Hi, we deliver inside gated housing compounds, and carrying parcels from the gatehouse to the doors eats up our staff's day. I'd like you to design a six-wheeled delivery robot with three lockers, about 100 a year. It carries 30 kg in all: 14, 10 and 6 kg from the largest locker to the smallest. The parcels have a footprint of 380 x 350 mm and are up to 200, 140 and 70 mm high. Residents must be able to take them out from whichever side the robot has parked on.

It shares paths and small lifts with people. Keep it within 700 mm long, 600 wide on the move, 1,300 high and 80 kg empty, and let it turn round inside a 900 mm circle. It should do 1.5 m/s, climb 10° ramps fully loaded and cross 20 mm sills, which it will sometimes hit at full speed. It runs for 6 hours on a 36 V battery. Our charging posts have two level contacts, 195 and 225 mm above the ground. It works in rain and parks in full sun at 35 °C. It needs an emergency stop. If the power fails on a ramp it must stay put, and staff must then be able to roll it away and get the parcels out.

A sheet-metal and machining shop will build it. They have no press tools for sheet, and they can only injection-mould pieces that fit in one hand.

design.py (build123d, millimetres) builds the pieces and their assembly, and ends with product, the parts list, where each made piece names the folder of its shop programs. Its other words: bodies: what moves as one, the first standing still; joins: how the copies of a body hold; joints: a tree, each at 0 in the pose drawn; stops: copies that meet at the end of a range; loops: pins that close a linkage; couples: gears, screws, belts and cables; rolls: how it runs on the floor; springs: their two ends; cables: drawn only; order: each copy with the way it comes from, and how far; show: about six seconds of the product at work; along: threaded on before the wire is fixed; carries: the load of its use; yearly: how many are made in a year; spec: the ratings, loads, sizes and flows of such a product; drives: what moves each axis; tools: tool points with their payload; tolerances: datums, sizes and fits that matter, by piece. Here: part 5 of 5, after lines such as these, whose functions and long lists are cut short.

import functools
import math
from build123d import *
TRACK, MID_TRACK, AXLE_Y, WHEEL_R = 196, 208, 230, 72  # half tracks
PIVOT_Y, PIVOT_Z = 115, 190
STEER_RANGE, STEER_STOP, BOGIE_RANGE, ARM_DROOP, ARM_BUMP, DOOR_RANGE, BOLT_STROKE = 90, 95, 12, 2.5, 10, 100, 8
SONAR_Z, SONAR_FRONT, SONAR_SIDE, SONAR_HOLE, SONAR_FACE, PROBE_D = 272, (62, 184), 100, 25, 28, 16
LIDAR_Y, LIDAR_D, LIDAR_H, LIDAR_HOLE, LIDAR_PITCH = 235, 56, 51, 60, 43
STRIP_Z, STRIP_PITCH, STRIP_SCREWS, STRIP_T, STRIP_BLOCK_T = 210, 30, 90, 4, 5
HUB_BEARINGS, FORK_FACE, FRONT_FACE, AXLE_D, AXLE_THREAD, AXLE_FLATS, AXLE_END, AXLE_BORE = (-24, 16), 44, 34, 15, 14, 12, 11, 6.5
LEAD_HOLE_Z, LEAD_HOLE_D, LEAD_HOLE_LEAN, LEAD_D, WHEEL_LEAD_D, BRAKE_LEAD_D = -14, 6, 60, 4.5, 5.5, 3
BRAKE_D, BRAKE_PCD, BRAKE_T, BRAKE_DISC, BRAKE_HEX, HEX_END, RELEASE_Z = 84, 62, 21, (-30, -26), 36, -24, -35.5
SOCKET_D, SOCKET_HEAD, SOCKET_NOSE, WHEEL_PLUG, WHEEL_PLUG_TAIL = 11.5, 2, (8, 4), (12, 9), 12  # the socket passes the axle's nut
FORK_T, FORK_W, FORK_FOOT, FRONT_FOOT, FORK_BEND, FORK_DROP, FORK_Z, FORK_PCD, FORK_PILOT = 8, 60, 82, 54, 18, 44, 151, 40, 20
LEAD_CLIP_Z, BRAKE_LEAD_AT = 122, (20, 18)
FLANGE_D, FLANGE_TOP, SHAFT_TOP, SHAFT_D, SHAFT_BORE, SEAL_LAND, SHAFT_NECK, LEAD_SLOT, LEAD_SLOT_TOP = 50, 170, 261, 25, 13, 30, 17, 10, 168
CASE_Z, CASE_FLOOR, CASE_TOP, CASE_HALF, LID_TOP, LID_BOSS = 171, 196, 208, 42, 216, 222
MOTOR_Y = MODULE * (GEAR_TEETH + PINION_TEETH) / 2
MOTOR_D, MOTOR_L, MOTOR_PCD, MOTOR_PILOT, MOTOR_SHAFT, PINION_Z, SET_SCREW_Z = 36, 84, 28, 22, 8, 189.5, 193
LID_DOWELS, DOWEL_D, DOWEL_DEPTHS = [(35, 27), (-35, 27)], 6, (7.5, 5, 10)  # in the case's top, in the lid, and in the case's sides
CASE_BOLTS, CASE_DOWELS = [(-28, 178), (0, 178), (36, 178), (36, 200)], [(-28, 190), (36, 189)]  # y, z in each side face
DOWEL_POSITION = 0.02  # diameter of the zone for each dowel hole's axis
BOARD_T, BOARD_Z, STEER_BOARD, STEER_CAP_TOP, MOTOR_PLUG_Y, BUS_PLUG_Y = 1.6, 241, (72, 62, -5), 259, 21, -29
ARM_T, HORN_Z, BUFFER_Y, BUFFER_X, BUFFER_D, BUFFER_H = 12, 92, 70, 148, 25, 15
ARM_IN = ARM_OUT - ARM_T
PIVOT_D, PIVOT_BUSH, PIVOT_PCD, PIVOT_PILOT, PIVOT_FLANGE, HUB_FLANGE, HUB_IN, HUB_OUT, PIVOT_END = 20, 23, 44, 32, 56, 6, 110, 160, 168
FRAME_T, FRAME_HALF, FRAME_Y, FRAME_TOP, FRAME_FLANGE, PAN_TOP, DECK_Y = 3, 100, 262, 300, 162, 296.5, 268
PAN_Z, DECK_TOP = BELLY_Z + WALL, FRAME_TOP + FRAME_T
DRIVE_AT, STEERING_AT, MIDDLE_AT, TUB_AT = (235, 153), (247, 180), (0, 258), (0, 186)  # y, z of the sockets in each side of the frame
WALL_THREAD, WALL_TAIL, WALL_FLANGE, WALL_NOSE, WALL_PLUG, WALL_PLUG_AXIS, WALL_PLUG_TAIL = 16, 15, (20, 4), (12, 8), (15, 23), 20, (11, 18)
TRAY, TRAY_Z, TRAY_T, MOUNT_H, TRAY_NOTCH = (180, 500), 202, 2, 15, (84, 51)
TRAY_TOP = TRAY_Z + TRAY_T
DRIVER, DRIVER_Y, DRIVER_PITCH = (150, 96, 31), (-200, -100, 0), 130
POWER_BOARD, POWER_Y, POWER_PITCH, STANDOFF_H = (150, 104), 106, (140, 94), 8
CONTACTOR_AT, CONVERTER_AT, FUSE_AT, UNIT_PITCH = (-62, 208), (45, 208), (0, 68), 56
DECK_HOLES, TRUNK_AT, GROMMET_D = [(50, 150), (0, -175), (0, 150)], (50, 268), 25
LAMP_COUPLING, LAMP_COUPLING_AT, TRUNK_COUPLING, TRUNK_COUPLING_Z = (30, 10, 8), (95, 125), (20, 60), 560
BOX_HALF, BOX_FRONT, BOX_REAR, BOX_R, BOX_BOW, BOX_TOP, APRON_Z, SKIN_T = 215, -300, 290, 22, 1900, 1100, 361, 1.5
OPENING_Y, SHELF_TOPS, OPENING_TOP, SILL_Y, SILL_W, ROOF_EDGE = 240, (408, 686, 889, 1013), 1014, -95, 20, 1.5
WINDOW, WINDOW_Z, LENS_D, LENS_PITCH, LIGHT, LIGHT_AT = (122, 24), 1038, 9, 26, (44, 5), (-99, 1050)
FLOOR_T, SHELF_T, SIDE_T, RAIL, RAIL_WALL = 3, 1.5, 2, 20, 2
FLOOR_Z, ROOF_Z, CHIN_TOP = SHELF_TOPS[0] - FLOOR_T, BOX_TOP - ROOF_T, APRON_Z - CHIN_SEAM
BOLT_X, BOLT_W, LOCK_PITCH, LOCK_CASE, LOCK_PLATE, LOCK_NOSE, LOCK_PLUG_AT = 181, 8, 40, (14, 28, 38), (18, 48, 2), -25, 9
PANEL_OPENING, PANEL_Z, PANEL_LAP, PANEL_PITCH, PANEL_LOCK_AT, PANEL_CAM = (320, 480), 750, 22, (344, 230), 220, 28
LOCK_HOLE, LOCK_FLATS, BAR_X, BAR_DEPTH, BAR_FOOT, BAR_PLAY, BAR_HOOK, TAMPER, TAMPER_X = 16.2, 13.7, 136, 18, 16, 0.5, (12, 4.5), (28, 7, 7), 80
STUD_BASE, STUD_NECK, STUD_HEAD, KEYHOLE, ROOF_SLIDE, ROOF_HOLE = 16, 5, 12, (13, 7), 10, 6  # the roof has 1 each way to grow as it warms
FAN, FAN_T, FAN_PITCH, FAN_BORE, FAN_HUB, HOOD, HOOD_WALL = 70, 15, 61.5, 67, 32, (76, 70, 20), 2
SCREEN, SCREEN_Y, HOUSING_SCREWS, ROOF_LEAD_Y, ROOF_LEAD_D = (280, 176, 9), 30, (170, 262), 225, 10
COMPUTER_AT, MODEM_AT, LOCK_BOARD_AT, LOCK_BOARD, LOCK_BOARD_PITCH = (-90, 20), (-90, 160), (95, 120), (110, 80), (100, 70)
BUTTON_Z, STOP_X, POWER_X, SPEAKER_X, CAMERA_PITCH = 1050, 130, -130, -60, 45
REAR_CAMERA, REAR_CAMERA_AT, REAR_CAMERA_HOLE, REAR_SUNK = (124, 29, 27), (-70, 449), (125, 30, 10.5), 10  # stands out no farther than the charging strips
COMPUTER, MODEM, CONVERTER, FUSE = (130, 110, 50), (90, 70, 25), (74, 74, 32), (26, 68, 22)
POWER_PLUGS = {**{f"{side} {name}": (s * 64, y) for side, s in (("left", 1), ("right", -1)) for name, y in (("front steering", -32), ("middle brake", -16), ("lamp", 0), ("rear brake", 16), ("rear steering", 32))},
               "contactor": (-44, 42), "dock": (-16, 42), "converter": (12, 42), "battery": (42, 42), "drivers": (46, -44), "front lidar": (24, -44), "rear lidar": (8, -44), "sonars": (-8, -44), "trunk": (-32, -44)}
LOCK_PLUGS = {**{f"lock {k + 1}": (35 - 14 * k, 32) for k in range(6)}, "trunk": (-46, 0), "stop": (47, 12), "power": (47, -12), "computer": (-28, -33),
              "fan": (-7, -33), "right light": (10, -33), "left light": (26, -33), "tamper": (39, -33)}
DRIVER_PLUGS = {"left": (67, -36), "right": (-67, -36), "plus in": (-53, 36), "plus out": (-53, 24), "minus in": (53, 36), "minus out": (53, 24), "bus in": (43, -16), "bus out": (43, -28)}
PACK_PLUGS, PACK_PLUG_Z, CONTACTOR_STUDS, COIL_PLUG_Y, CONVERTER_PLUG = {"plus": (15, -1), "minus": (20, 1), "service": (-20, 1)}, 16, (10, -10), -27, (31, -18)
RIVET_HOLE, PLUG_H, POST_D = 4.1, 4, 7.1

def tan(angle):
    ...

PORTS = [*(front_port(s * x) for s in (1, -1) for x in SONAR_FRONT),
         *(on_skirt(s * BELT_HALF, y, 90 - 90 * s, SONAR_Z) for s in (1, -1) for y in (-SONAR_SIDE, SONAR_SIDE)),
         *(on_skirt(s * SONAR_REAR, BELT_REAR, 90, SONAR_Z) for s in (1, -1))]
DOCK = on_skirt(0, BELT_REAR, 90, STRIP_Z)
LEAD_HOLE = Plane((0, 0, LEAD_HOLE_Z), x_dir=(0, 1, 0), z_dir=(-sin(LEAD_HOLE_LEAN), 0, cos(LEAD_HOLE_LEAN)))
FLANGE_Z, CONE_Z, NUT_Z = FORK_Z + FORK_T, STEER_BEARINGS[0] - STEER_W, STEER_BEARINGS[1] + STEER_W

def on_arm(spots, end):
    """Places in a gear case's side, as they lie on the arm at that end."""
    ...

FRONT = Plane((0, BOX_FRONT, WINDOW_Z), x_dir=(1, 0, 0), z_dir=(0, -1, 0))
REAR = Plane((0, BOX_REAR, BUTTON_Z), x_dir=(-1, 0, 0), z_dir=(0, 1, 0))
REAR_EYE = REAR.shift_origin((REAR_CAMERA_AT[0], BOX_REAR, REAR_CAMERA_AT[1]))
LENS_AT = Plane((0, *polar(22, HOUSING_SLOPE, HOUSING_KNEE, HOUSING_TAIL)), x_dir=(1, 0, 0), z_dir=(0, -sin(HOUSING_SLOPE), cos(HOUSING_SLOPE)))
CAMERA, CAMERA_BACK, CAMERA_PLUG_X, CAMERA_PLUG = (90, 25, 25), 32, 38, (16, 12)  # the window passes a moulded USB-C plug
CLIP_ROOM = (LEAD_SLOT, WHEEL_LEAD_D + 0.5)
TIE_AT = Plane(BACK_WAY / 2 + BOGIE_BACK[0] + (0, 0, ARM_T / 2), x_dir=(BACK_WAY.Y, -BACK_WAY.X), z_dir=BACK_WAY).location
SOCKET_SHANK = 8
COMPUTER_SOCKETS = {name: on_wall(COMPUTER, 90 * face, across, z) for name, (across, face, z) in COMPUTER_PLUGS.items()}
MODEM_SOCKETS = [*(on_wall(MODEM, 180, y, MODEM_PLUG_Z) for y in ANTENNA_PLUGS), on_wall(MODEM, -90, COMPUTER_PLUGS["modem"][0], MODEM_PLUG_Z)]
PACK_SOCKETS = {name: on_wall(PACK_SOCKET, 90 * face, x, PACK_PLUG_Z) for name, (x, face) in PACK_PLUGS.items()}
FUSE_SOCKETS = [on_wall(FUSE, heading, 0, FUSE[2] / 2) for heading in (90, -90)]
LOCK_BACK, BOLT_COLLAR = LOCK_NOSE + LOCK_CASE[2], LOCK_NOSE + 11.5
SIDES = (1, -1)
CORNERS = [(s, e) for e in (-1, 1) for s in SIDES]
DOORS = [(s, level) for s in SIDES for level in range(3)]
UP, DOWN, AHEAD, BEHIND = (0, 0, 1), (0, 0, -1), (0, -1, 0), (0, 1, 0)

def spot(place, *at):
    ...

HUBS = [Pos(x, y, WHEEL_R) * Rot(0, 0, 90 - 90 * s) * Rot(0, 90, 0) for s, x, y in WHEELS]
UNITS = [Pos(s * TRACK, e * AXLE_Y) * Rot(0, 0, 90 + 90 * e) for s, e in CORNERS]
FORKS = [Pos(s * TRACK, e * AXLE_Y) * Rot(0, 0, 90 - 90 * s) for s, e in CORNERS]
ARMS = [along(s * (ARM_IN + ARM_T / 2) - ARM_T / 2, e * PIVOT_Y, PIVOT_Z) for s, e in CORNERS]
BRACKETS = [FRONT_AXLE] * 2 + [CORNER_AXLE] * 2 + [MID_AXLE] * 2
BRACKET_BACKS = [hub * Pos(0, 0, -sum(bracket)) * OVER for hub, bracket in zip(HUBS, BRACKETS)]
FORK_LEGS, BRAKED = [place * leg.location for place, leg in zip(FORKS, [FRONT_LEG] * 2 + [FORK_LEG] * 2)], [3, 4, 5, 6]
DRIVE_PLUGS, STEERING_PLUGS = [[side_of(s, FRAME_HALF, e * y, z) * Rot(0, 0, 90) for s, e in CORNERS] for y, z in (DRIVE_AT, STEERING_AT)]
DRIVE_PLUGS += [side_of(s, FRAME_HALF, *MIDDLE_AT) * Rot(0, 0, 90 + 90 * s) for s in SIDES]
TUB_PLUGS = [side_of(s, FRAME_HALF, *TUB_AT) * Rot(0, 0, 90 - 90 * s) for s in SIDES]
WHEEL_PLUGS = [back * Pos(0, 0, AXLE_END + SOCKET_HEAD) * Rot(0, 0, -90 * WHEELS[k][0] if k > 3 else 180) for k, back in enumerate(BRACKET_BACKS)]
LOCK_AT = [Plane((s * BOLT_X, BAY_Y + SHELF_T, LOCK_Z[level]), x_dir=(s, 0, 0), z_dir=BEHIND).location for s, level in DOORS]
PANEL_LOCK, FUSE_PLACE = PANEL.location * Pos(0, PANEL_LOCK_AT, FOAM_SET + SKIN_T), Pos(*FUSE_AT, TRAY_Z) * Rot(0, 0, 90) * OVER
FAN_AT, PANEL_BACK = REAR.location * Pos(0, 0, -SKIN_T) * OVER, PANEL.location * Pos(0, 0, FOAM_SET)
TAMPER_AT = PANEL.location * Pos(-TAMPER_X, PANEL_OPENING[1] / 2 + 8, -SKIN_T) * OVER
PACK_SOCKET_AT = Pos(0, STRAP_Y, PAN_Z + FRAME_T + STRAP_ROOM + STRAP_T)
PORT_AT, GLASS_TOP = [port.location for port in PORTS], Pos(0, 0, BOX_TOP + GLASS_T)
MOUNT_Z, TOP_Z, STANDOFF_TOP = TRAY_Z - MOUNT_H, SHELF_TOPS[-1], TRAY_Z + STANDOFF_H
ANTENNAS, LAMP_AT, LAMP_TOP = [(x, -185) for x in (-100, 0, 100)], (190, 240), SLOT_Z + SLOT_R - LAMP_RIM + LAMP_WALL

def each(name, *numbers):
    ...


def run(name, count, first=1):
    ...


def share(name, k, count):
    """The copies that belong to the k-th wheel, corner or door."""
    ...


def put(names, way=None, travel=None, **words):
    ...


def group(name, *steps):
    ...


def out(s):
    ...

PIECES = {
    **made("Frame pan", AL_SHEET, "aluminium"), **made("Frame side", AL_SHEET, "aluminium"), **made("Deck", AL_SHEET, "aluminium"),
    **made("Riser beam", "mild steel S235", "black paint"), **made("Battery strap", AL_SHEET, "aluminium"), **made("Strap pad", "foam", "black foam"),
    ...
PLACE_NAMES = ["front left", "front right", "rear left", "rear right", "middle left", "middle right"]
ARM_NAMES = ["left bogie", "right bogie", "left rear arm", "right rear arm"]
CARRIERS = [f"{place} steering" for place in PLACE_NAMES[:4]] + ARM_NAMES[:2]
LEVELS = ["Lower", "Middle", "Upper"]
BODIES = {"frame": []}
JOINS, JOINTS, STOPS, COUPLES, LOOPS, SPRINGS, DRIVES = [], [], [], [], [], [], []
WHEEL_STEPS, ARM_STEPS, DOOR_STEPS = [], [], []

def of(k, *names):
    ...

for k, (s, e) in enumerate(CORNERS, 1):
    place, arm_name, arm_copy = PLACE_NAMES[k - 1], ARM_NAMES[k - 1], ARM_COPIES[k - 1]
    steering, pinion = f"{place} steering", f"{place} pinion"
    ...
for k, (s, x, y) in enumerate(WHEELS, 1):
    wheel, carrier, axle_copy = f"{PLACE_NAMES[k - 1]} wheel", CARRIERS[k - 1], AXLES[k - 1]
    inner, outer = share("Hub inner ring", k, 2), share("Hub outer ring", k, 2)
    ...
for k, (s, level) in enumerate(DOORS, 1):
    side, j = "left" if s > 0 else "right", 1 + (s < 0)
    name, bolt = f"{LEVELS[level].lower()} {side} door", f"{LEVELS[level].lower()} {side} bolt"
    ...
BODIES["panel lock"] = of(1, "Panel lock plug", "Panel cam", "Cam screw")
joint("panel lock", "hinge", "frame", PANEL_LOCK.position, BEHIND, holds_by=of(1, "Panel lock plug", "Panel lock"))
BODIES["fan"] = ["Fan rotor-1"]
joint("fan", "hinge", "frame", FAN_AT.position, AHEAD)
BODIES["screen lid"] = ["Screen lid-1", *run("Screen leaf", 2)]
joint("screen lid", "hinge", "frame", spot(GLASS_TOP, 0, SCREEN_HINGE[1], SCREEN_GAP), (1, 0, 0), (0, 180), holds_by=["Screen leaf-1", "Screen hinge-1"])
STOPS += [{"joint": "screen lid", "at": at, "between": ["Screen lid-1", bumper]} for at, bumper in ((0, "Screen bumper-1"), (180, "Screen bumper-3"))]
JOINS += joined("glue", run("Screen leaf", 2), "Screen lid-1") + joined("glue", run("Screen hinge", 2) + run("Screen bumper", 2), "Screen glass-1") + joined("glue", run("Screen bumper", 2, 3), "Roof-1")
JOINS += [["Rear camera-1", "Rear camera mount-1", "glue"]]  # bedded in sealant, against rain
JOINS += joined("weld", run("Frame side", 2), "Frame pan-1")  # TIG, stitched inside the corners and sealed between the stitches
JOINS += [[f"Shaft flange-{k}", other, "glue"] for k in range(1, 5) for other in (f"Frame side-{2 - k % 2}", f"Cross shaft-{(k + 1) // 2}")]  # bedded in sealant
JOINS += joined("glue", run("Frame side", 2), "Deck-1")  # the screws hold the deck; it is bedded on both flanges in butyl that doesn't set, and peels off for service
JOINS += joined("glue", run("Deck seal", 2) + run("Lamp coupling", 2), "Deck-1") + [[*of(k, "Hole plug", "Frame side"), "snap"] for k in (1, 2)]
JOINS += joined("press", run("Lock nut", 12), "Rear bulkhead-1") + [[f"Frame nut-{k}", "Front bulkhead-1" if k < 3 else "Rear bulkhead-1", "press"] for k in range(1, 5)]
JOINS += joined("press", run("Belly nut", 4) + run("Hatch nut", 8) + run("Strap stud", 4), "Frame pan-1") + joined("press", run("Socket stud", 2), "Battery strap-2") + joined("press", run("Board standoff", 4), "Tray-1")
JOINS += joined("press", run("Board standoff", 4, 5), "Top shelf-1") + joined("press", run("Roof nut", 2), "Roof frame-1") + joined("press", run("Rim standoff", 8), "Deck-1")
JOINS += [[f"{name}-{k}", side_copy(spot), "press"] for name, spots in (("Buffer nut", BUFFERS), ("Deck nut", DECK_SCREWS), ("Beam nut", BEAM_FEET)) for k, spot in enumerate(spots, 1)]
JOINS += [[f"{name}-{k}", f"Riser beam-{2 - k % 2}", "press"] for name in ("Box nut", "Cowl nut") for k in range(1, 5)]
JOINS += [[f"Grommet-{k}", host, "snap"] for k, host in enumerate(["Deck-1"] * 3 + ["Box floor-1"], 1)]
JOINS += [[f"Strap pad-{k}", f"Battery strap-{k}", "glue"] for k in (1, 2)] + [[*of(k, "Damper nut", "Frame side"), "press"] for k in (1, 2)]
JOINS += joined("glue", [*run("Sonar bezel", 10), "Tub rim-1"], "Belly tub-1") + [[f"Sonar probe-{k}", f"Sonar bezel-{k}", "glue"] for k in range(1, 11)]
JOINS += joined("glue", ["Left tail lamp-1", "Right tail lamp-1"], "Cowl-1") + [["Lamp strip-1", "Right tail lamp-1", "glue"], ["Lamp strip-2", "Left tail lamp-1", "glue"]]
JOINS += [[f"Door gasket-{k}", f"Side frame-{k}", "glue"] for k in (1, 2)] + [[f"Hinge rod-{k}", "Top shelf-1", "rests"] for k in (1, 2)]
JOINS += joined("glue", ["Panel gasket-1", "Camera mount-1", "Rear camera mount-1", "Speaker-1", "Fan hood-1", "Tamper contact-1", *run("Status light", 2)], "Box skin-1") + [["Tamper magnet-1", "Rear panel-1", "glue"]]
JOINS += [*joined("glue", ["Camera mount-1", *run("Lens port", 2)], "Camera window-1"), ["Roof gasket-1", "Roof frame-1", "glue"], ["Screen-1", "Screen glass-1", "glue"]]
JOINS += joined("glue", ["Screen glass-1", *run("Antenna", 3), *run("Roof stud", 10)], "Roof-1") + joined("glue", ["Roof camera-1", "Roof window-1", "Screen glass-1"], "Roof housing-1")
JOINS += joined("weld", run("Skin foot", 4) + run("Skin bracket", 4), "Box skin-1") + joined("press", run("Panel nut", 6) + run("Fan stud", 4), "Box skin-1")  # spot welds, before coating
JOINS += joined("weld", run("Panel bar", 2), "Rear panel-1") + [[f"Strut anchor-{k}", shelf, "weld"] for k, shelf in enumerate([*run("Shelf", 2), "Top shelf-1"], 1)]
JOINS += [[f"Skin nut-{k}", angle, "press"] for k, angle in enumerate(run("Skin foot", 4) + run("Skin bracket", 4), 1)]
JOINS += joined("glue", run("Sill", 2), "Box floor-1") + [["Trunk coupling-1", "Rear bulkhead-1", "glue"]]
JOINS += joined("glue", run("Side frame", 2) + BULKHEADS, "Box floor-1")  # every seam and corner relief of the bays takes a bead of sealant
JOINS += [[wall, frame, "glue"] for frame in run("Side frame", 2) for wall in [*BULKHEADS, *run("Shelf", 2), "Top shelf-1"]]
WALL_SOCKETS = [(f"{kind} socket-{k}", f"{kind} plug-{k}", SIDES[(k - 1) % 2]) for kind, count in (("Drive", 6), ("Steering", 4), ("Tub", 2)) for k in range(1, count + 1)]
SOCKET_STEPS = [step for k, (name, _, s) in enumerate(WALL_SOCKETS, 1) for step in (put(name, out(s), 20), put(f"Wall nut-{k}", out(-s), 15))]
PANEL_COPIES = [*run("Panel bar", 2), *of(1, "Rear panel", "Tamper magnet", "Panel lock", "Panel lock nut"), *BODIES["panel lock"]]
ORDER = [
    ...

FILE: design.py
    group("tray", put("Tray-1"), put(run("Board standoff", 4), DOWN, 12), put([*run("Wheel driver", 3), "Contactor-1", "Converter-1"], UP, 20),
          put(run("Unit screw", 10), DOWN, 12), put("Main fuse-1", DOWN, 15), put(run("Fuse screw", 2), UP, 12), put("Power board-1", UP, 50), put(run("Board screw", 4), UP, 10)),
    put("@tray", UP, 110), put(run("Tray screw", 4), UP, 110), *SOCKET_STEPS[8:12],
    *(put(of(k, "Buffer stud", "Buffer"), DOWN, 20) for k in range(1, 9)), *ARM_STEPS,
    *(put(plug, path=[[9 * s, 0, 0], [0, 0, -60]]) for _, plug, s in WALL_SOCKETS[6:10] + WALL_SOCKETS[:6]),
    group("deck", put("Deck-1"), put(run("Deck seal", 2), DOWN, 35), put(run("Grommet", 3) + run("Rim standoff", 8), UP, 10),
          put(run("Lidar", 2) + run("Lamp coupling", 2), UP, 20), put(run("Lidar screw", 8), DOWN, 12)),
    put("@deck", UP, 40), put(run("Deck screw", 4), UP, 15),
    *(group(f"sonar {k}", put(f"Sonar bezel-{k}"), put(f"Sonar probe-{k}", port.z_dir, 25)) for k, port in enumerate(PORTS, 1)),
    group("tub", put("Belly tub-1"), *(put(f"@sonar {k}", port.z_dir, 30) for k, port in enumerate(PORTS, 1)), put("Dock block-1", DOCK.z_dir, 15),
          put(run("Charging strip", 2), DOCK.z_dir, 15), put(run("Strip screw", 4), DOCK.z_dir, 24), put(run("Strip nut", 4), -DOCK.z_dir, 12), put("Tub rim-1", UP, 15)),
    put("@tub", DOWN, 260), put(run("Shell screw", 4), DOWN, 15), put(run("Tub washer", 8), DOWN, 130), put(run("Tub screw", 8), DOWN, 135),
    *(put(plug, path=[[80 * s, 0, 0], [0, 0, -110]]) for _, plug, s in WALL_SOCKETS[10:]), *WHEEL_STEPS, put(run("Lead tie", 2), in_place="tied"),
    *(step for k in (1, 2) for step in (group(f"beam {k}", put(f"Riser beam-{k}"), put(each("Box nut", k, k + 2) + each("Cowl nut", k, k + 2), DOWN, 10)), put(f"@beam {k}", UP, 60))),
    put(run("Beam bolt", 4), UP, 115),
    group("cowl", put("Cowl-1"), put("Left tail lamp-1", BEHIND, 130), put("Right tail lamp-1", BEHIND, 130), put(run("Lamp strip", 2), path=[[0, 0, 5], [0, -110, 0], [0, 0, -100]])),
    put("@cowl", UP, 120), put(run("Shell screw", 4, 5) + run("Box spacer", 4), UP, 15),
    group("top bay", put("Top shelf-1"), put(run("Board standoff", 4, 5), DOWN, 12), put("Strut anchor-3", DOWN, 10), put(["Computer-1", "Modem-1", "Lock board-1"], UP, 60),
          put(run("Unit screw", 4, 11), DOWN, 12), put(run("Board screw", 4, 5), UP, 10)),
    *(group(f"shelf {k}", put(f"Shelf-{k}"), put(f"Strut anchor-{k}", DOWN, 10)) for k in (1, 2)),
    group("front wall", put("Front bulkhead-1"), put(run("Frame nut", 2), DOWN, 8)),
    group("rear wall", put("Rear bulkhead-1"), put(run("Frame nut", 2, 3), DOWN, 8), put(run("Lock nut", 12) + ["Trunk coupling-1"], BEHIND, 25)),
    group("carcass", put("Box floor-1"), put(run("Sill", 2), DOWN, 10), put(run("Floor rail", 2), UP, 30), put(run("Rail rivet", 4), DOWN, 15), put("@front wall", AHEAD, 40), put("@rear wall", BEHIND, 40),
          put(run("Floor rivet", 4), DOWN, 15), put(run("Chin pillar", 3), DOWN, 15), put(run("Chin screw", 3), UP, 14), *(put(name, out(1), 430) for name in ("@shelf 1", "@shelf 2", "@top bay")),
          put(run("Shelf rivet", 12), AHEAD, 15), put(run("Shelf rivet", 12, 13), BEHIND, 15),
          *(put(of(k, "Lock", "Lock bolt"), AHEAD, 32) for k in range(1, 7)), put(run("Lock screw", 12), AHEAD, 10),
          *(step for k, s in enumerate(SIDES, 1) for step in (put(f"Side frame-{k}", out(s), 25), put(share("Frame rivet", k, 8), out(s), 15), put(f"Door gasket-{k}", out(s), 25))),
          put("Grommet-4", DOWN, 10)),
    group("camera", put("Camera mount-1"), put("Depth camera-1", UP, 40), put(run("Camera screw", 2), BEHIND, 10)),
    group("rear panel", put("Rear panel-1"), put(run("Panel bar", 2), AHEAD, 10), put("Tamper magnet-1", AHEAD, 10), put(of(1, "Panel lock", "Panel lock plug"), BEHIND, 15), put("Panel lock nut-1", AHEAD, 12)),
    group("skin", put("Box skin-1"), put(run("Skin foot", 2) + run("Skin bracket", 2), out(1), 15), put(run("Skin foot", 2, 3) + run("Skin bracket", 2, 3), out(-1), 15),
          put(run("Skin nut", 4), UP, 10), put(run("Skin nut", 4, 5), DOWN, 10), put(run("Panel nut", 6), AHEAD, 10), put("@camera", BEHIND, 20), put("Panel gasket-1", BEHIND, 10),
          put("Camera window-1", AHEAD, 10), put(run("Lens port", 2), AHEAD, 10), put("Status light-1", out(-1), 10), put("Status light-2", out(1), 10), put("Speaker-1", AHEAD, 15), put("Power button-1", BEHIND, 30), put("Button nut-1", AHEAD, 25),
          put(run("Fan stud", 4), BEHIND, 30), put(of(1, "Fan frame", "Fan rotor"), AHEAD, 30), put(run("Fan nut", 4), AHEAD, 12), put("Fan hood-1", BEHIND, 10), put("Tamper contact-1", AHEAD, 10),
          put("Rear camera mount-1", AHEAD, 20), put("Rear camera-1", BEHIND, 20), put(run("Camera screw", 2, 3), AHEAD, 10),
          put("@rear panel", turn={"at": list(spot(PANEL_BACK, 0, -PANEL_OPENING[1] / 2 - PANEL_LAP)), "axis": [1, 0, 0], "angle": -3}, path=[[0, 0, BAR_HOOK[0] + 2], [0, 40, 0]]),
          *(put(name, path=[[0, -20, 0], [0, 0, 140]]) for name in ("Panel cam-1", "Cam screw-1"))),  # the cam is set to the skin from inside, past the fan
    group("box", put("@carcass"), put("@skin", UP, 750), put(run("Skin screw", 4), DOWN, 12), put("Chin plate-1", DOWN, 15), put(run("Chin screw", 3, 4), DOWN, 14),
          put("Stop button-1", BEHIND, 45), put("Stop nut-1", AHEAD, 55)),
    put("@box", UP, 60), put(run("Box bolt", 4), UP, 45), *DOOR_STEPS, put(run("Hinge rod", 2), UP, 700),
    group("roof frame", put("Roof frame-1"), put(run("Roof nut", 2), DOWN, 10), put("Roof gasket-1", UP, 10)),
    put("@roof frame", UP, 15), put(run("Frame screw", 4) + run("Skin screw", 4, 5), UP, 15),
    group("roof camera", put("Roof housing-1"), put("Roof camera-1", LENS_AT.z_dir, 20), put("Roof window-1", LENS_AT.z_dir, 10)),
    group("screen lid", put("Screen lid-1"), put(run("Screen hinge", 2) + run("Screen leaf", 2), DOWN, 15)),
    group("roof", put("Roof-1"), put("Screen glass-1", UP, 10), put(["Screen-1", *run("Antenna", 3), *run("Roof stud", 10)], DOWN, 15), put("@roof camera", UP, 15), put(run("Housing screw", 2), DOWN, 18),
          put(run("Screen bumper", 4), UP, 10), put("@screen lid", UP, 15)),
    put("@roof", path=[[ROOF_SLIDE, 0, 0], [0, 0, 30]]),
    put(run("Roof screw", 2), path=[[0, 0, -130], [0, 40, 0]], aside={copy: [0, 200, 0] for copy in PANEL_COPIES}),  # with the rear panel unlocked and lifted off
    put(run("Panel screw", 6), BEHIND, 12),

    group("battery", put("Battery hatch-1"), put("Battery-1", UP, 20), put(run("Battery screw", 4), DOWN, 12)),
    put("@battery", DOWN, 95), put(run("Hatch screw", 8), DOWN, 12),
]


def lead(d, *runs, finish="black rubber"):
    """A cable. Each run is a body and the corners that are tied to it, bent at 3.5 diameters; between two runs it hangs in a slack bow."""
    through = []
    for body, *stations in runs:
        points = [Vector(p) for p in stations]
        ways = [(b - a).normalized() for a, b in zip(points, points[1:])]
        marks = [(points[0], ways[0])]
        for corner, before, after in zip(points[1:], ways, ways[1:]):
            back = 3.5 * d * tan(before.get_angle(after) / 2)
            marks += [(corner - before * back, before), (corner + after * back, after)]
        through += [[body, [round(c, 2) for c in at], [round(c, 3) for c in way]] for at, way in [*marks, (points[-1], ways[-1])]]
    return {"d": d, "finish": finish, "through": through}


def wire(d, *stations, **words):
    return lead(d, ("frame", *stations), **words)


def drop(plug, z):
    """From height z straight down into a plug."""
    return (*tuple(plug)[:2], z), plug


def rise(plug, z):
    return drop(plug, z)[::-1]


def plug_of(at, z, socket):
    return Vector(*at, z) + socket.origin + socket.z_dir * PLUG_H


def probe(k, height):
    """Into the back of a sonar probe."""
    return [PORTS[k].from_local_coords((0, height, z)) for z in (-33.5, -22)]


RED, GREY, SOCKET_H, LANE_Z, BELLY_LANE, GAP_Y, RISER_Y = "red rubber", "grey rubber", 7, MIDDLE_AT[1], (106, 114), FRAME_Y - FRAME_T - 4.5, TRUNK_AT[1]
POWER = {name: (x, y + POWER_Y, STANDOFF_TOP + BOARD_T + SOCKET_H) for name, (x, y) in POWER_PLUGS.items()}
LOCKS = {name: (x + LOCK_BOARD_AT[0], y + LOCK_BOARD_AT[1], TOP_Z - SHELF_T + STANDOFF_H + BOARD_T + SOCKET_H) for name, (x, y) in LOCK_PLUGS.items()}
DRIVERS = [{name: (x, y + at, TRAY_TOP + DRIVER[2] + PLUG_H) for name, (x, y) in DRIVER_PLUGS.items()} for at in DRIVER_Y]
PACK = {name: spot(PACK_SOCKET_AT * socket.location, 0, 0, PLUG_H) for name, socket in PACK_SOCKETS.items()}
HOST = {name: plug_of(COMPUTER_AT, TOP_Z, socket) for name, socket in COMPUTER_SOCKETS.items()}
FUSE_IN, FUSE_OUT = [spot(FUSE_PLACE * socket.location, 0, 0, PLUG_H) for socket in FUSE_SOCKETS]
UNDER_SHAFT = PIVOT_Z - PIVOT_D / 2 - 5
SWITCH_IN, SWITCH_OUT = [(CONTACTOR_AT[0], CONTACTOR_AT[1] + y, TRAY_TOP + 54) for y in CONTACTOR_STUDS]


def from_battery(name, z):
    plug = PACK[name]
    return plug, (plug.X, GAP_Y, plug.Z), (plug.X, GAP_Y, z)


def into_plug(place, run_in, across=0):
    """Straight into the tail of a plug on the frame's side."""
    return [spot(place, WALL_PLUG_TAIL[1] + x, 0, WALL_PLUG_AXIS + across) for x in (run_in, 0)]


def from_socket(place, run_out, across=0):
    """From the back of that plug's socket into the bay."""
    return [spot(place, across, 0, -WALL_TAIL - z) for z in (0, run_out)]


def from_stator(k):
    """Down the slanted hole, clear of its edge, and along the axle's bore to its socket."""
    return [*(spot(HUBS[k] * LEAD_HOLE.location, 0, 0, z) for z in (24, -1)), spot(BRACKET_BACKS[k], 0, 0, AXLE_END - SOCKET_SHANK)]


def from_wheel(k):
    return [spot(WHEEL_PLUGS[k], WHEEL_PLUG_TAIL + run_out, 0, WHEEL_PLUG[1] / 2) for run_out in (0, 22 if k > 3 else 8)]


def up_shaft(k, y, z, level):
    """From the fork's clip over its knee, and up the steering shaft."""
    back = -sum(BRACKETS[k]) - 1 - CLIP_ROOM[1] / 2
    return [spot(FORKS[k], x, y, z) for x, z in ((back, z), (back, level + 0.6), (3.2, level), (3.2, SHAFT_TOP))]


def behind_tray(place, run_out, across, z):
    """From a socket near the frame's end, and up between the tray and the end wall."""
    start, corner = from_socket(place, run_out, across)
    gap = math.copysign(GAP_Y, start.Y)
    return start, corner, (corner.X, gap, max(corner.Z + 19, TRAY_Z - 11)), (corner.X, gap, z)


def beside_tray(place):
    start, corner = from_socket(place, 22)
    return start, corner, *((math.copysign(TRAY_NOTCH[0], start.X), TRAY_NOTCH[1], z) for z in (start.Z, 246))


# Rails
#   36 V traction: battery (20 Ah, 50 A peak) > 40 A main fuse > contactor > three wheel drivers in a chain, on 6 mm2 leads; 17 A rated, 45 A for seconds.
#   36 V steering: contactor > power board, 7 A fuse > four steering boards, 0.7 A each at rated torque and 1.6 A at peak.
#   36 V service: battery's service contact > power board, 10 A fuse > converter; 3 A fuse > contactor coil (0.1 A) and brakes (4 x 0.4 A, held at half); 0.2 A resettable fuse > tail lamps.
#   Charging: strips > 7 A fuse > diodes > service contact, 5 A. A flat pack takes it with nothing awake, and off the dock the strips are dead.
#   12 V, 10 A: converter > power board > 0.75 A resettable fuse > lidars; 7 A fuse > trunk, on two cores > lock board > 5 A fuse > computer, screen and modem;
#   a resettable fuse for each lock (0.5 A), for the fan (0.25 A) and for the status lights.
#   5 V, 0.5 A and 3.3 V: regulators on each board, for the controllers, Hall sensors and sonars; the cameras take 5 V from the computer's USB.
#   On no board and on neither side of the frame are two sockets alike, unless their leads may be swapped without harm; no 36 V is on a JST XH.
# Loads and inputs
#   Hub motors with their Hall sensors and encoders: one channel of a dual driver each (front, middle, rear); 4 A rated, 10 A peak. Their cores end in a socket in the axle.
#   From there a 5.5 mm torsion cable (3 x 0.75 and 7 x 0.08 mm2, rated 360 degrees a metre) climbs fork and steering shaft, and hangs free down to its plug on the frame:
#   it lies loose for 290 mm from the foot of the bore, so 90 degrees of steering twist it by 310 degrees a metre.
#   Steering motors: the bridge on their own steering board, which chops at 1.6 A (12 N m), by a 3 mm lead; that board reads the ring magnet on the shaft, and takes 36 V and CAN by a 4 mm lead.
#   The body pitches about the bogies' pivots, so braking unloads the very wheels that brake: as the rear ones go light only 167 N (0.17 g) are left, and it takes 0.32 g to lift them
#   The four brakes' release contacts lie in series in the feed of the contactor's coil, which the controller senses: with one brake released by hand the robot can't drive.
#   Stop button: its two break contacts lie, by way of the lock board and the trunk, in the feeds of the contactor's coil and of the brakes. The computer stays on.
#   Sonars: one chain of ten on the power board's bus, by poles 1 to 4 of the tub's left plug; the strips take poles 5 and 6 of its right one.
#   Lidars: 12 V and data from the power board, and on up the trunk.
#   Locks with their door switches, status lights, power button, the rear panel's tamper contact and the fan: lock board. Cameras, screen, speaker and modem: computer. Antennas: modem.
#   The fan blows 20 m3/h through the top bay, under the screen and down behind the skin's front: parked in full sun at 35 C the bay comes to 43 C and the screen, with its lid open, to 78 C.
CABLES = [
    wire(5, PACK["plus"], PACK["plus"] - (0, 11, 0), (35, 122, UNDER_SHAFT), (62, 100, UNDER_SHAFT), FUSE_IN + (24, 0, 0), FUSE_IN, finish=RED),
    wire(5, FUSE_OUT, *((FUSE_OUT.X - 22, y, z) for y, z in ((FUSE_OUT.Y, FUSE_OUT.Z), (102, UNDER_SHAFT), (126, UNDER_SHAFT), (150, 189), (GAP_Y, 189), (GAP_Y, 282))), *drop(SWITCH_IN, 282), finish=RED),
    wire(5, *rise(SWITCH_OUT, 288), *drop(DRIVERS[2]["plus in"], 288), finish=RED), wire(5, *from_battery("minus", 288), *drop(DRIVERS[2]["minus in"], 288)),
    *(wire(d, *rise(DRIVERS[k][f"{pole} out"], z), *drop(DRIVERS[k - 1][f"{pole} in"], z), finish=finish)
      for k in (2, 1) for pole, d, z, finish in (("plus", 5, 260, RED), ("minus", 5, 260, "black rubber"), ("bus", 3, 251, GREY))),
    wire(3, *rise(POWER["drivers"], 251), *drop(DRIVERS[2]["bus in"], 251), finish=GREY), wire(5, *from_battery("service", 272), *drop(POWER["battery"], 272)),
    wire(3, *rise(Vector(SWITCH_OUT) + (3, 0, 0), 270), *drop(Vector(POWER["contactor"]) + (4, 0, 0), 270), finish=RED),
    wire(3, *rise((CONTACTOR_AT[0], CONTACTOR_AT[1] + COIL_PLUG_Y, TRAY_TOP + 10 + PLUG_H), 238), *drop(Vector(POWER["contactor"]) - (2, 0, 0), 238)),
    wire(4, *rise(Vector(*CONVERTER_AT, TRAY_TOP + CONVERTER[2] + PLUG_H) + CONVERTER_PLUG, 256), *drop(POWER["converter"], 256)),
    wire(8, *rise(POWER["trunk"], 247), (*DECK_HOLES[0], 275), (*DECK_HOLES[0], LAMP_TOP + 7), (*TRUNK_AT, LAMP_TOP + 7), (*TRUNK_AT, TRUNK_COUPLING_Z)),
    wire(8, *rise((*TRUNK_AT, TRUNK_COUPLING_Z + TRUNK_COUPLING[1]), 1060), *drop(LOCKS["trunk"], 1060)),
    wire(5, *rise(LOCKS["computer"], HOST["lock board"].Z), HOST["lock board"] + (25, 0, 0), HOST["lock board"]),
    wire(4, HOST["modem"], plug_of(MODEM_AT, TOP_Z, MODEM_SOCKETS[3]), finish=GREY), wire(2.5, HOST["speaker"], spot(REAR.location, -SPEAKER_X, 0, -SKIN_T - 14)),
    wire(4, HOST["screen"], (150, HOST["screen"].Y, HOST["screen"].Z), (150, -190, 1068), (20, -190, 1068), *drop((20, HOST["screen"].Y, BOX_TOP - SCREEN[2]), 1068)),
    wire(4, *(spot(FRONT.location, CAMERA_PLUG_X, 0, -CAMERA_BACK - run_in) for run_in in (0, 130)), HOST["depth camera"] - (0, 30, 0), HOST["depth camera"]),
    wire(4, spot(REAR_EYE.location, CAMERA_PLUG_X, 0, -REAR_SUNK), *((HOST["rear camera"].X, 252, z) for z in (REAR_CAMERA_AT[1], 1060)), HOST["rear camera"] + (0, 30, 0), HOST["rear camera"]),
    wire(3, *(spot(GLASS_TOP * LENS_AT.location, 0, y, -12) for y in (-7, -24.5)), (0, ROOF_LEAD_Y, 1076), (0, -20, 1076), *(HOST["roof camera"] + (0, y, z) for y, z in ((-100, 38), (30, 38), (30, 0), (0, 0)))),
    wire(4, spot(REAR.location, -STOP_X, 0, -SKIN_T - 34), (STOP_X, 200, BUTTON_Z), *drop(LOCKS["stop"], BUTTON_Z)),
    wire(3, spot(REAR.location, -POWER_X, 0, -22), (POWER_X, 232, BUTTON_Z), *drop(LOCKS["power"], BUTTON_Z + 2)),
    wire(2.5, *(spot(FAN_AT, -FAN / 2 + 2, -18, FAN_T + z) for z in (0, 45)), *drop(LOCKS["fan"], BUTTON_Z + 18)),
    wire(2.5, *rise(spot(TAMPER_AT, 0, -TAMPER[1] / 2, TAMPER[2] / 2), 1064), (TAMPER_X, 230, 1064), *drop(LOCKS["tamper"], 1064)),
    wire(3, *beside_tray(TUB_PLUGS[0]), (14, 50, 246), *drop(POWER["sonars"], 246), finish=GREY), wire(4, *beside_tray(TUB_PLUGS[1]), (-52, 58, 246), (-30, 125, 246), *drop(POWER["dock"], 246)),
    wire(3, *into_plug(TUB_PLUGS[0], 22)[::-1], (BELLY_LANE[0], 60, BELLY_LANE[1]), (BELLY_LANE[0], 266, BELLY_LANE[1]), *probe(8, -2), finish=GREY),
    wire(3, *probe(0, 2)[::-1], *probe(2, 2), finish=GREY),
]
for k, (x, y) in enumerate(ANTENNAS):
    plug = plug_of(MODEM_AT, TOP_Z, MODEM_SOCKETS[k])
    CABLES.append(wire(2, *rise((x, y, ROOF_Z - 3), 1078), (x, -225 + 3 * k, 1078), (-168 - 3 * k, -225 + 3 * k, 1078), (-168 - 3 * k, plug.Y, 1078), (-168 - 3 * k, plug.Y, plug.Z), plug))
for k, (s, level) in enumerate(DOORS, 1):
    x, y, plug, start = s * (158 - 4 * level), RISER_Y + 4 + 4 * level, LOCKS[f"lock {k}"], spot(LOCK_AT[k - 1], 0, LOCK_PLUG_AT, LOCK_BACK + PLUG_H)
    CABLES.append(wire(3, start, (start.X, y, start.Z), (x, y, start.Z), (x, y, 1042), (x, 225 - 4 * level, 1042), (plug[0], 190, 1042), *drop(plug, 1042)))
for e, end, at in ((-1, "front", DECK_HOLES[1]), (1, "rear", Vector(DECK_HOLES[2]) + (0, 4))):
    CABLES.append(wire(4, (0, e * (LIDAR_Y - LIDAR_D / 2 - PLUG_H), DECK_TOP + 8), *((*tuple(at)[:2], z) for z in (DECK_TOP + 8, 281)), *drop(POWER[f"{end} lidar"], 281)))
CABLES += [lead(LEAD_D, (carrier, *from_stator(k))) for k, carrier in enumerate(CARRIERS)]
for k, (s, e) in enumerate(CORNERS):
    side, end, unit, drive, steering = "left" if s > 0 else "right", "front" if e < 0 else "rear", UNITS[k], DRIVE_PLUGS[k], STEERING_PLUGS[k]
    on_board, to_driver = BOARD_Z + BOARD_T + SOCKET_H, drop(DRIVERS[0][side], 274) if e < 0 else [(s * 87, 205, 274), (s * 87, 60, 274), *drop(DRIVERS[2][side], 274)]
    CABLES += [lead(WHEEL_LEAD_D, (CARRIERS[k], *from_wheel(k), *up_shaft(k, -1.6, 108, FLANGE_Z + 3)), ("frame", *into_plug(drive, 65, 1.6))),
               wire(WHEEL_LEAD_D, *behind_tray(drive, 55 if e < 0 else 40, 2, 274), *to_driver),
               lead(4, (ARM_NAMES[k], *(spot(unit, 0, BUS_PLUG_Y, z) for z in (on_board, STEER_CAP_TOP + 4))), ("frame", *into_plug(steering, 28)), finish=GREY),
               wire(4, *behind_tray(steering, 15, 0, 284), (s * 80, e * 190, 284), *drop(POWER[f"{side} {end} steering"], 284), finish=GREY),
               lead(3, (ARM_NAMES[k], *(spot(unit, 0, y, z) for y, z in ((MOTOR_PLUG_Y, on_board), (MOTOR_PLUG_Y, 286), (MOTOR_Y - MOTOR_D / 2, 286)))))]
    if e > 0:
        outlet = [spot(FORK_LEGS[k], *BRAKE_LEAD_AT, z) for z in (FORK_T, -15)]
        CABLES += [lead(BRAKE_LEAD_D, (CARRIERS[k], *outlet, *up_shaft(k, 3.2, 112, FLANGE_Z + 2.5)), ("frame", *into_plug(drive, 65, -3))),
                   wire(BRAKE_LEAD_D, *behind_tray(drive, 50, -3, 265), *drop(POWER[f"{side} rear brake"], 265))]
for k, (s, side) in enumerate(zip(SIDES, ("left", "right"))):
    mid, light, drive = s * (ARM_IN + ARM_T / 2), LOCKS[f"{side} light"], DRIVE_PLUGS[4 + k]
    chain = [8 + k, 5 + 2 * k, 4 + 2 * k, 1 + 2 * k, 2 * k]  # from the rear forward
    round_corner = [[(s * x, y, SONAR_Z + 2) for x, y in way] for way in ([(152, 267), (174, 286), (230, 284), (243, 250), (243, 140), (220, 122)], [], [(220, -122), (243, -140), (243, -245), (226, -268)], [])]
    brake_x, coupling = s * (MID_TRACK + RELEASE_Z), [Vector(s * (LAMP_COUPLING_AT[0] + end * LAMP_COUPLING[0] / 2), LAMP_COUPLING_AT[1], DECK_TOP + LAMP_COUPLING[2] / 2) for end in (1, -1)]
    strip, lane = [spot(DOCK.location, STRIP_SCREWS / 2, -s * STRIP_PITCH / 2, z) for z in (-11, -22)], -BELLY_LANE[0] - 4 * k
    CABLES += [lead(WHEEL_LEAD_D, (ARM_NAMES[k], *from_wheel(4 + k), (mid, 62, 80), *(spot(ARMS[k] * TIE_AT, WHEEL_LEAD_D / 2, 0, z) for z in (-25, 10)), (s * 128, -42, 189), (s * 126, -72, 204), (s * 126, -76, 216)),
                    ("frame", *into_plug(drive, 5, 1.6))),
               wire(WHEEL_LEAD_D, *from_socket(drive, 25, 2), (s * 60, -60, LANE_Z), *drop(DRIVERS[1][side], LANE_Z + 2)),
               lead(BRAKE_LEAD_D, (ARM_NAMES[k], (brake_x, 0, WHEEL_R + BRAKE_D / 2), (brake_x, 0, 150), (s * 150, -4, 178), (s * 117, -22, 196), (s * 117, -62, 196), (s * 117, -70, 214)), ("frame", *into_plug(drive, 5, -3))),
               wire(BRAKE_LEAD_D, *from_socket(drive, 13, -3), (s * 72, 74, LANE_Z), *drop(POWER[f"{side} middle brake"], LANE_Z)),
               wire(2.5, *((s * x, y, LAMP_TOP + 1) for x, y in ((LAMP_AT[0], LAMP_AT[1] - 35), (LAMP_AT[0], 112), (20, 112))), (s * 20, 112, 345), coupling[0] + (s * 50, 0, 28), coupling[0] + (s * 50, 0, 0), coupling[0]),
               wire(2.5, coupling[1], coupling[1] - (s * 15, 0, 0), (s * 4, 146, 330), (s * 4, 146, 288), *drop(POWER[f"{side} lamp"], 276)),
               *(wire(3, *probe(a, height)[::-1], *way, *probe(b, height), finish=GREY) for a, b, way, height in zip(chain, chain[1:], round_corner, (2, -2, 2, -2))),
               wire(3, *strip, (lane, strip[1].Y, strip[1].Z), (lane, strip[1].Y, BELLY_LANE[1]), (lane, 60, BELLY_LANE[1]), *into_plug(TUB_PLUGS[1], 22, 4 * k - 2), finish=RED if k else "black rubber"),
               wire(2.5, (s * (BOX_HALF - SKIN_T - 5.1), *LIGHT_AT), (light[0], *LIGHT_AT), *drop(light, LIGHT_AT[1]))]

# Both dowels of a pair carry road loads in round holes, so the holes are held close to their places
DOWEL_HOLES = {
    "Gear case": [*((x, y, CASE_TOP - DOWEL_DEPTHS[0] / 2) for x, y in LID_DOWELS), *((s * (CASE_HALF - DOWEL_DEPTHS[2] / 2), y, z) for s in SIDES for y, z in CASE_DOWELS)],
    "Gear lid": [(x, y, CASE_TOP + DOWEL_DEPTHS[1] / 2) for x, y in LID_DOWELS],
    **{name: [(x, y, ARM_T / 2) for x, y in on_arm(CASE_DOWELS, end)] for name, end in (("Bogie", -1), ("Rear arm", 1))},
}
TOLERANCES = {name: {"features": [{"at": list(at), "size": "H7", "position": DOWEL_POSITION} for at in spots]} for name, spots in DOWEL_HOLES.items()}

SPIN = math.degrees(math.atan2(AXLE_Y, TRACK))
product = {
    "name": "Six-wheeled delivery robot with lockers", "yearly": 100,
    "pieces": PIECES, "bodies": BODIES, "joins": JOINS, "joints": JOINTS, "stops": STOPS, "couples": COUPLES, "loops": LOOPS, "springs": SPRINGS, "drives": DRIVES,
    "rolls": {"along": AHEAD, "wheels": [[f"{place} wheel", f"Tyre-{k}"] for k, place in enumerate(PLACE_NAMES, 1)]},
    "tools": [{"on": "Box floor-1", "at": [0, 0, SHELF_TOPS[1]], "payload_kg": 30}],
    "carries": [{"on": ["Box floor-1"], "newtons": 140}, {"on": ["Shelf-1"], "newtons": 100}, {"on": ["Shelf-2"], "newtons": 60}],
    "cables": CABLES, "order": ORDER, "tolerances": TOLERANCES,
    "show": [{"move": {"roll": 500}, "seconds": 1.5},
             {"move": {f"{place} steering": s * e * SPIN for place, (s, e) in zip(PLACE_NAMES, CORNERS)}, "seconds": 0.8},
             {"move": {f"{place} steering": 0 for place in PLACE_NAMES[:4]}, "seconds": 0.8},
             {"move": {f"{level.lower()} left bolt": BOLT_STROKE for level in LEVELS}, "seconds": 0.3},
             {"move": {f"{level.lower()} left door": DOOR_RANGE for level in LEVELS}, "seconds": 1.5},
             {"move": {f"{level.lower()} left door": 0 for level in LEVELS}, "seconds": 1.2},
             {"move": {f"{level.lower()} left bolt": 0 for level in LEVELS}, "seconds": 0.3}],
    "spec": {"grams": 65000, "size": [620, 508, 1143], "volts": 36, "run_hours": 6},
}
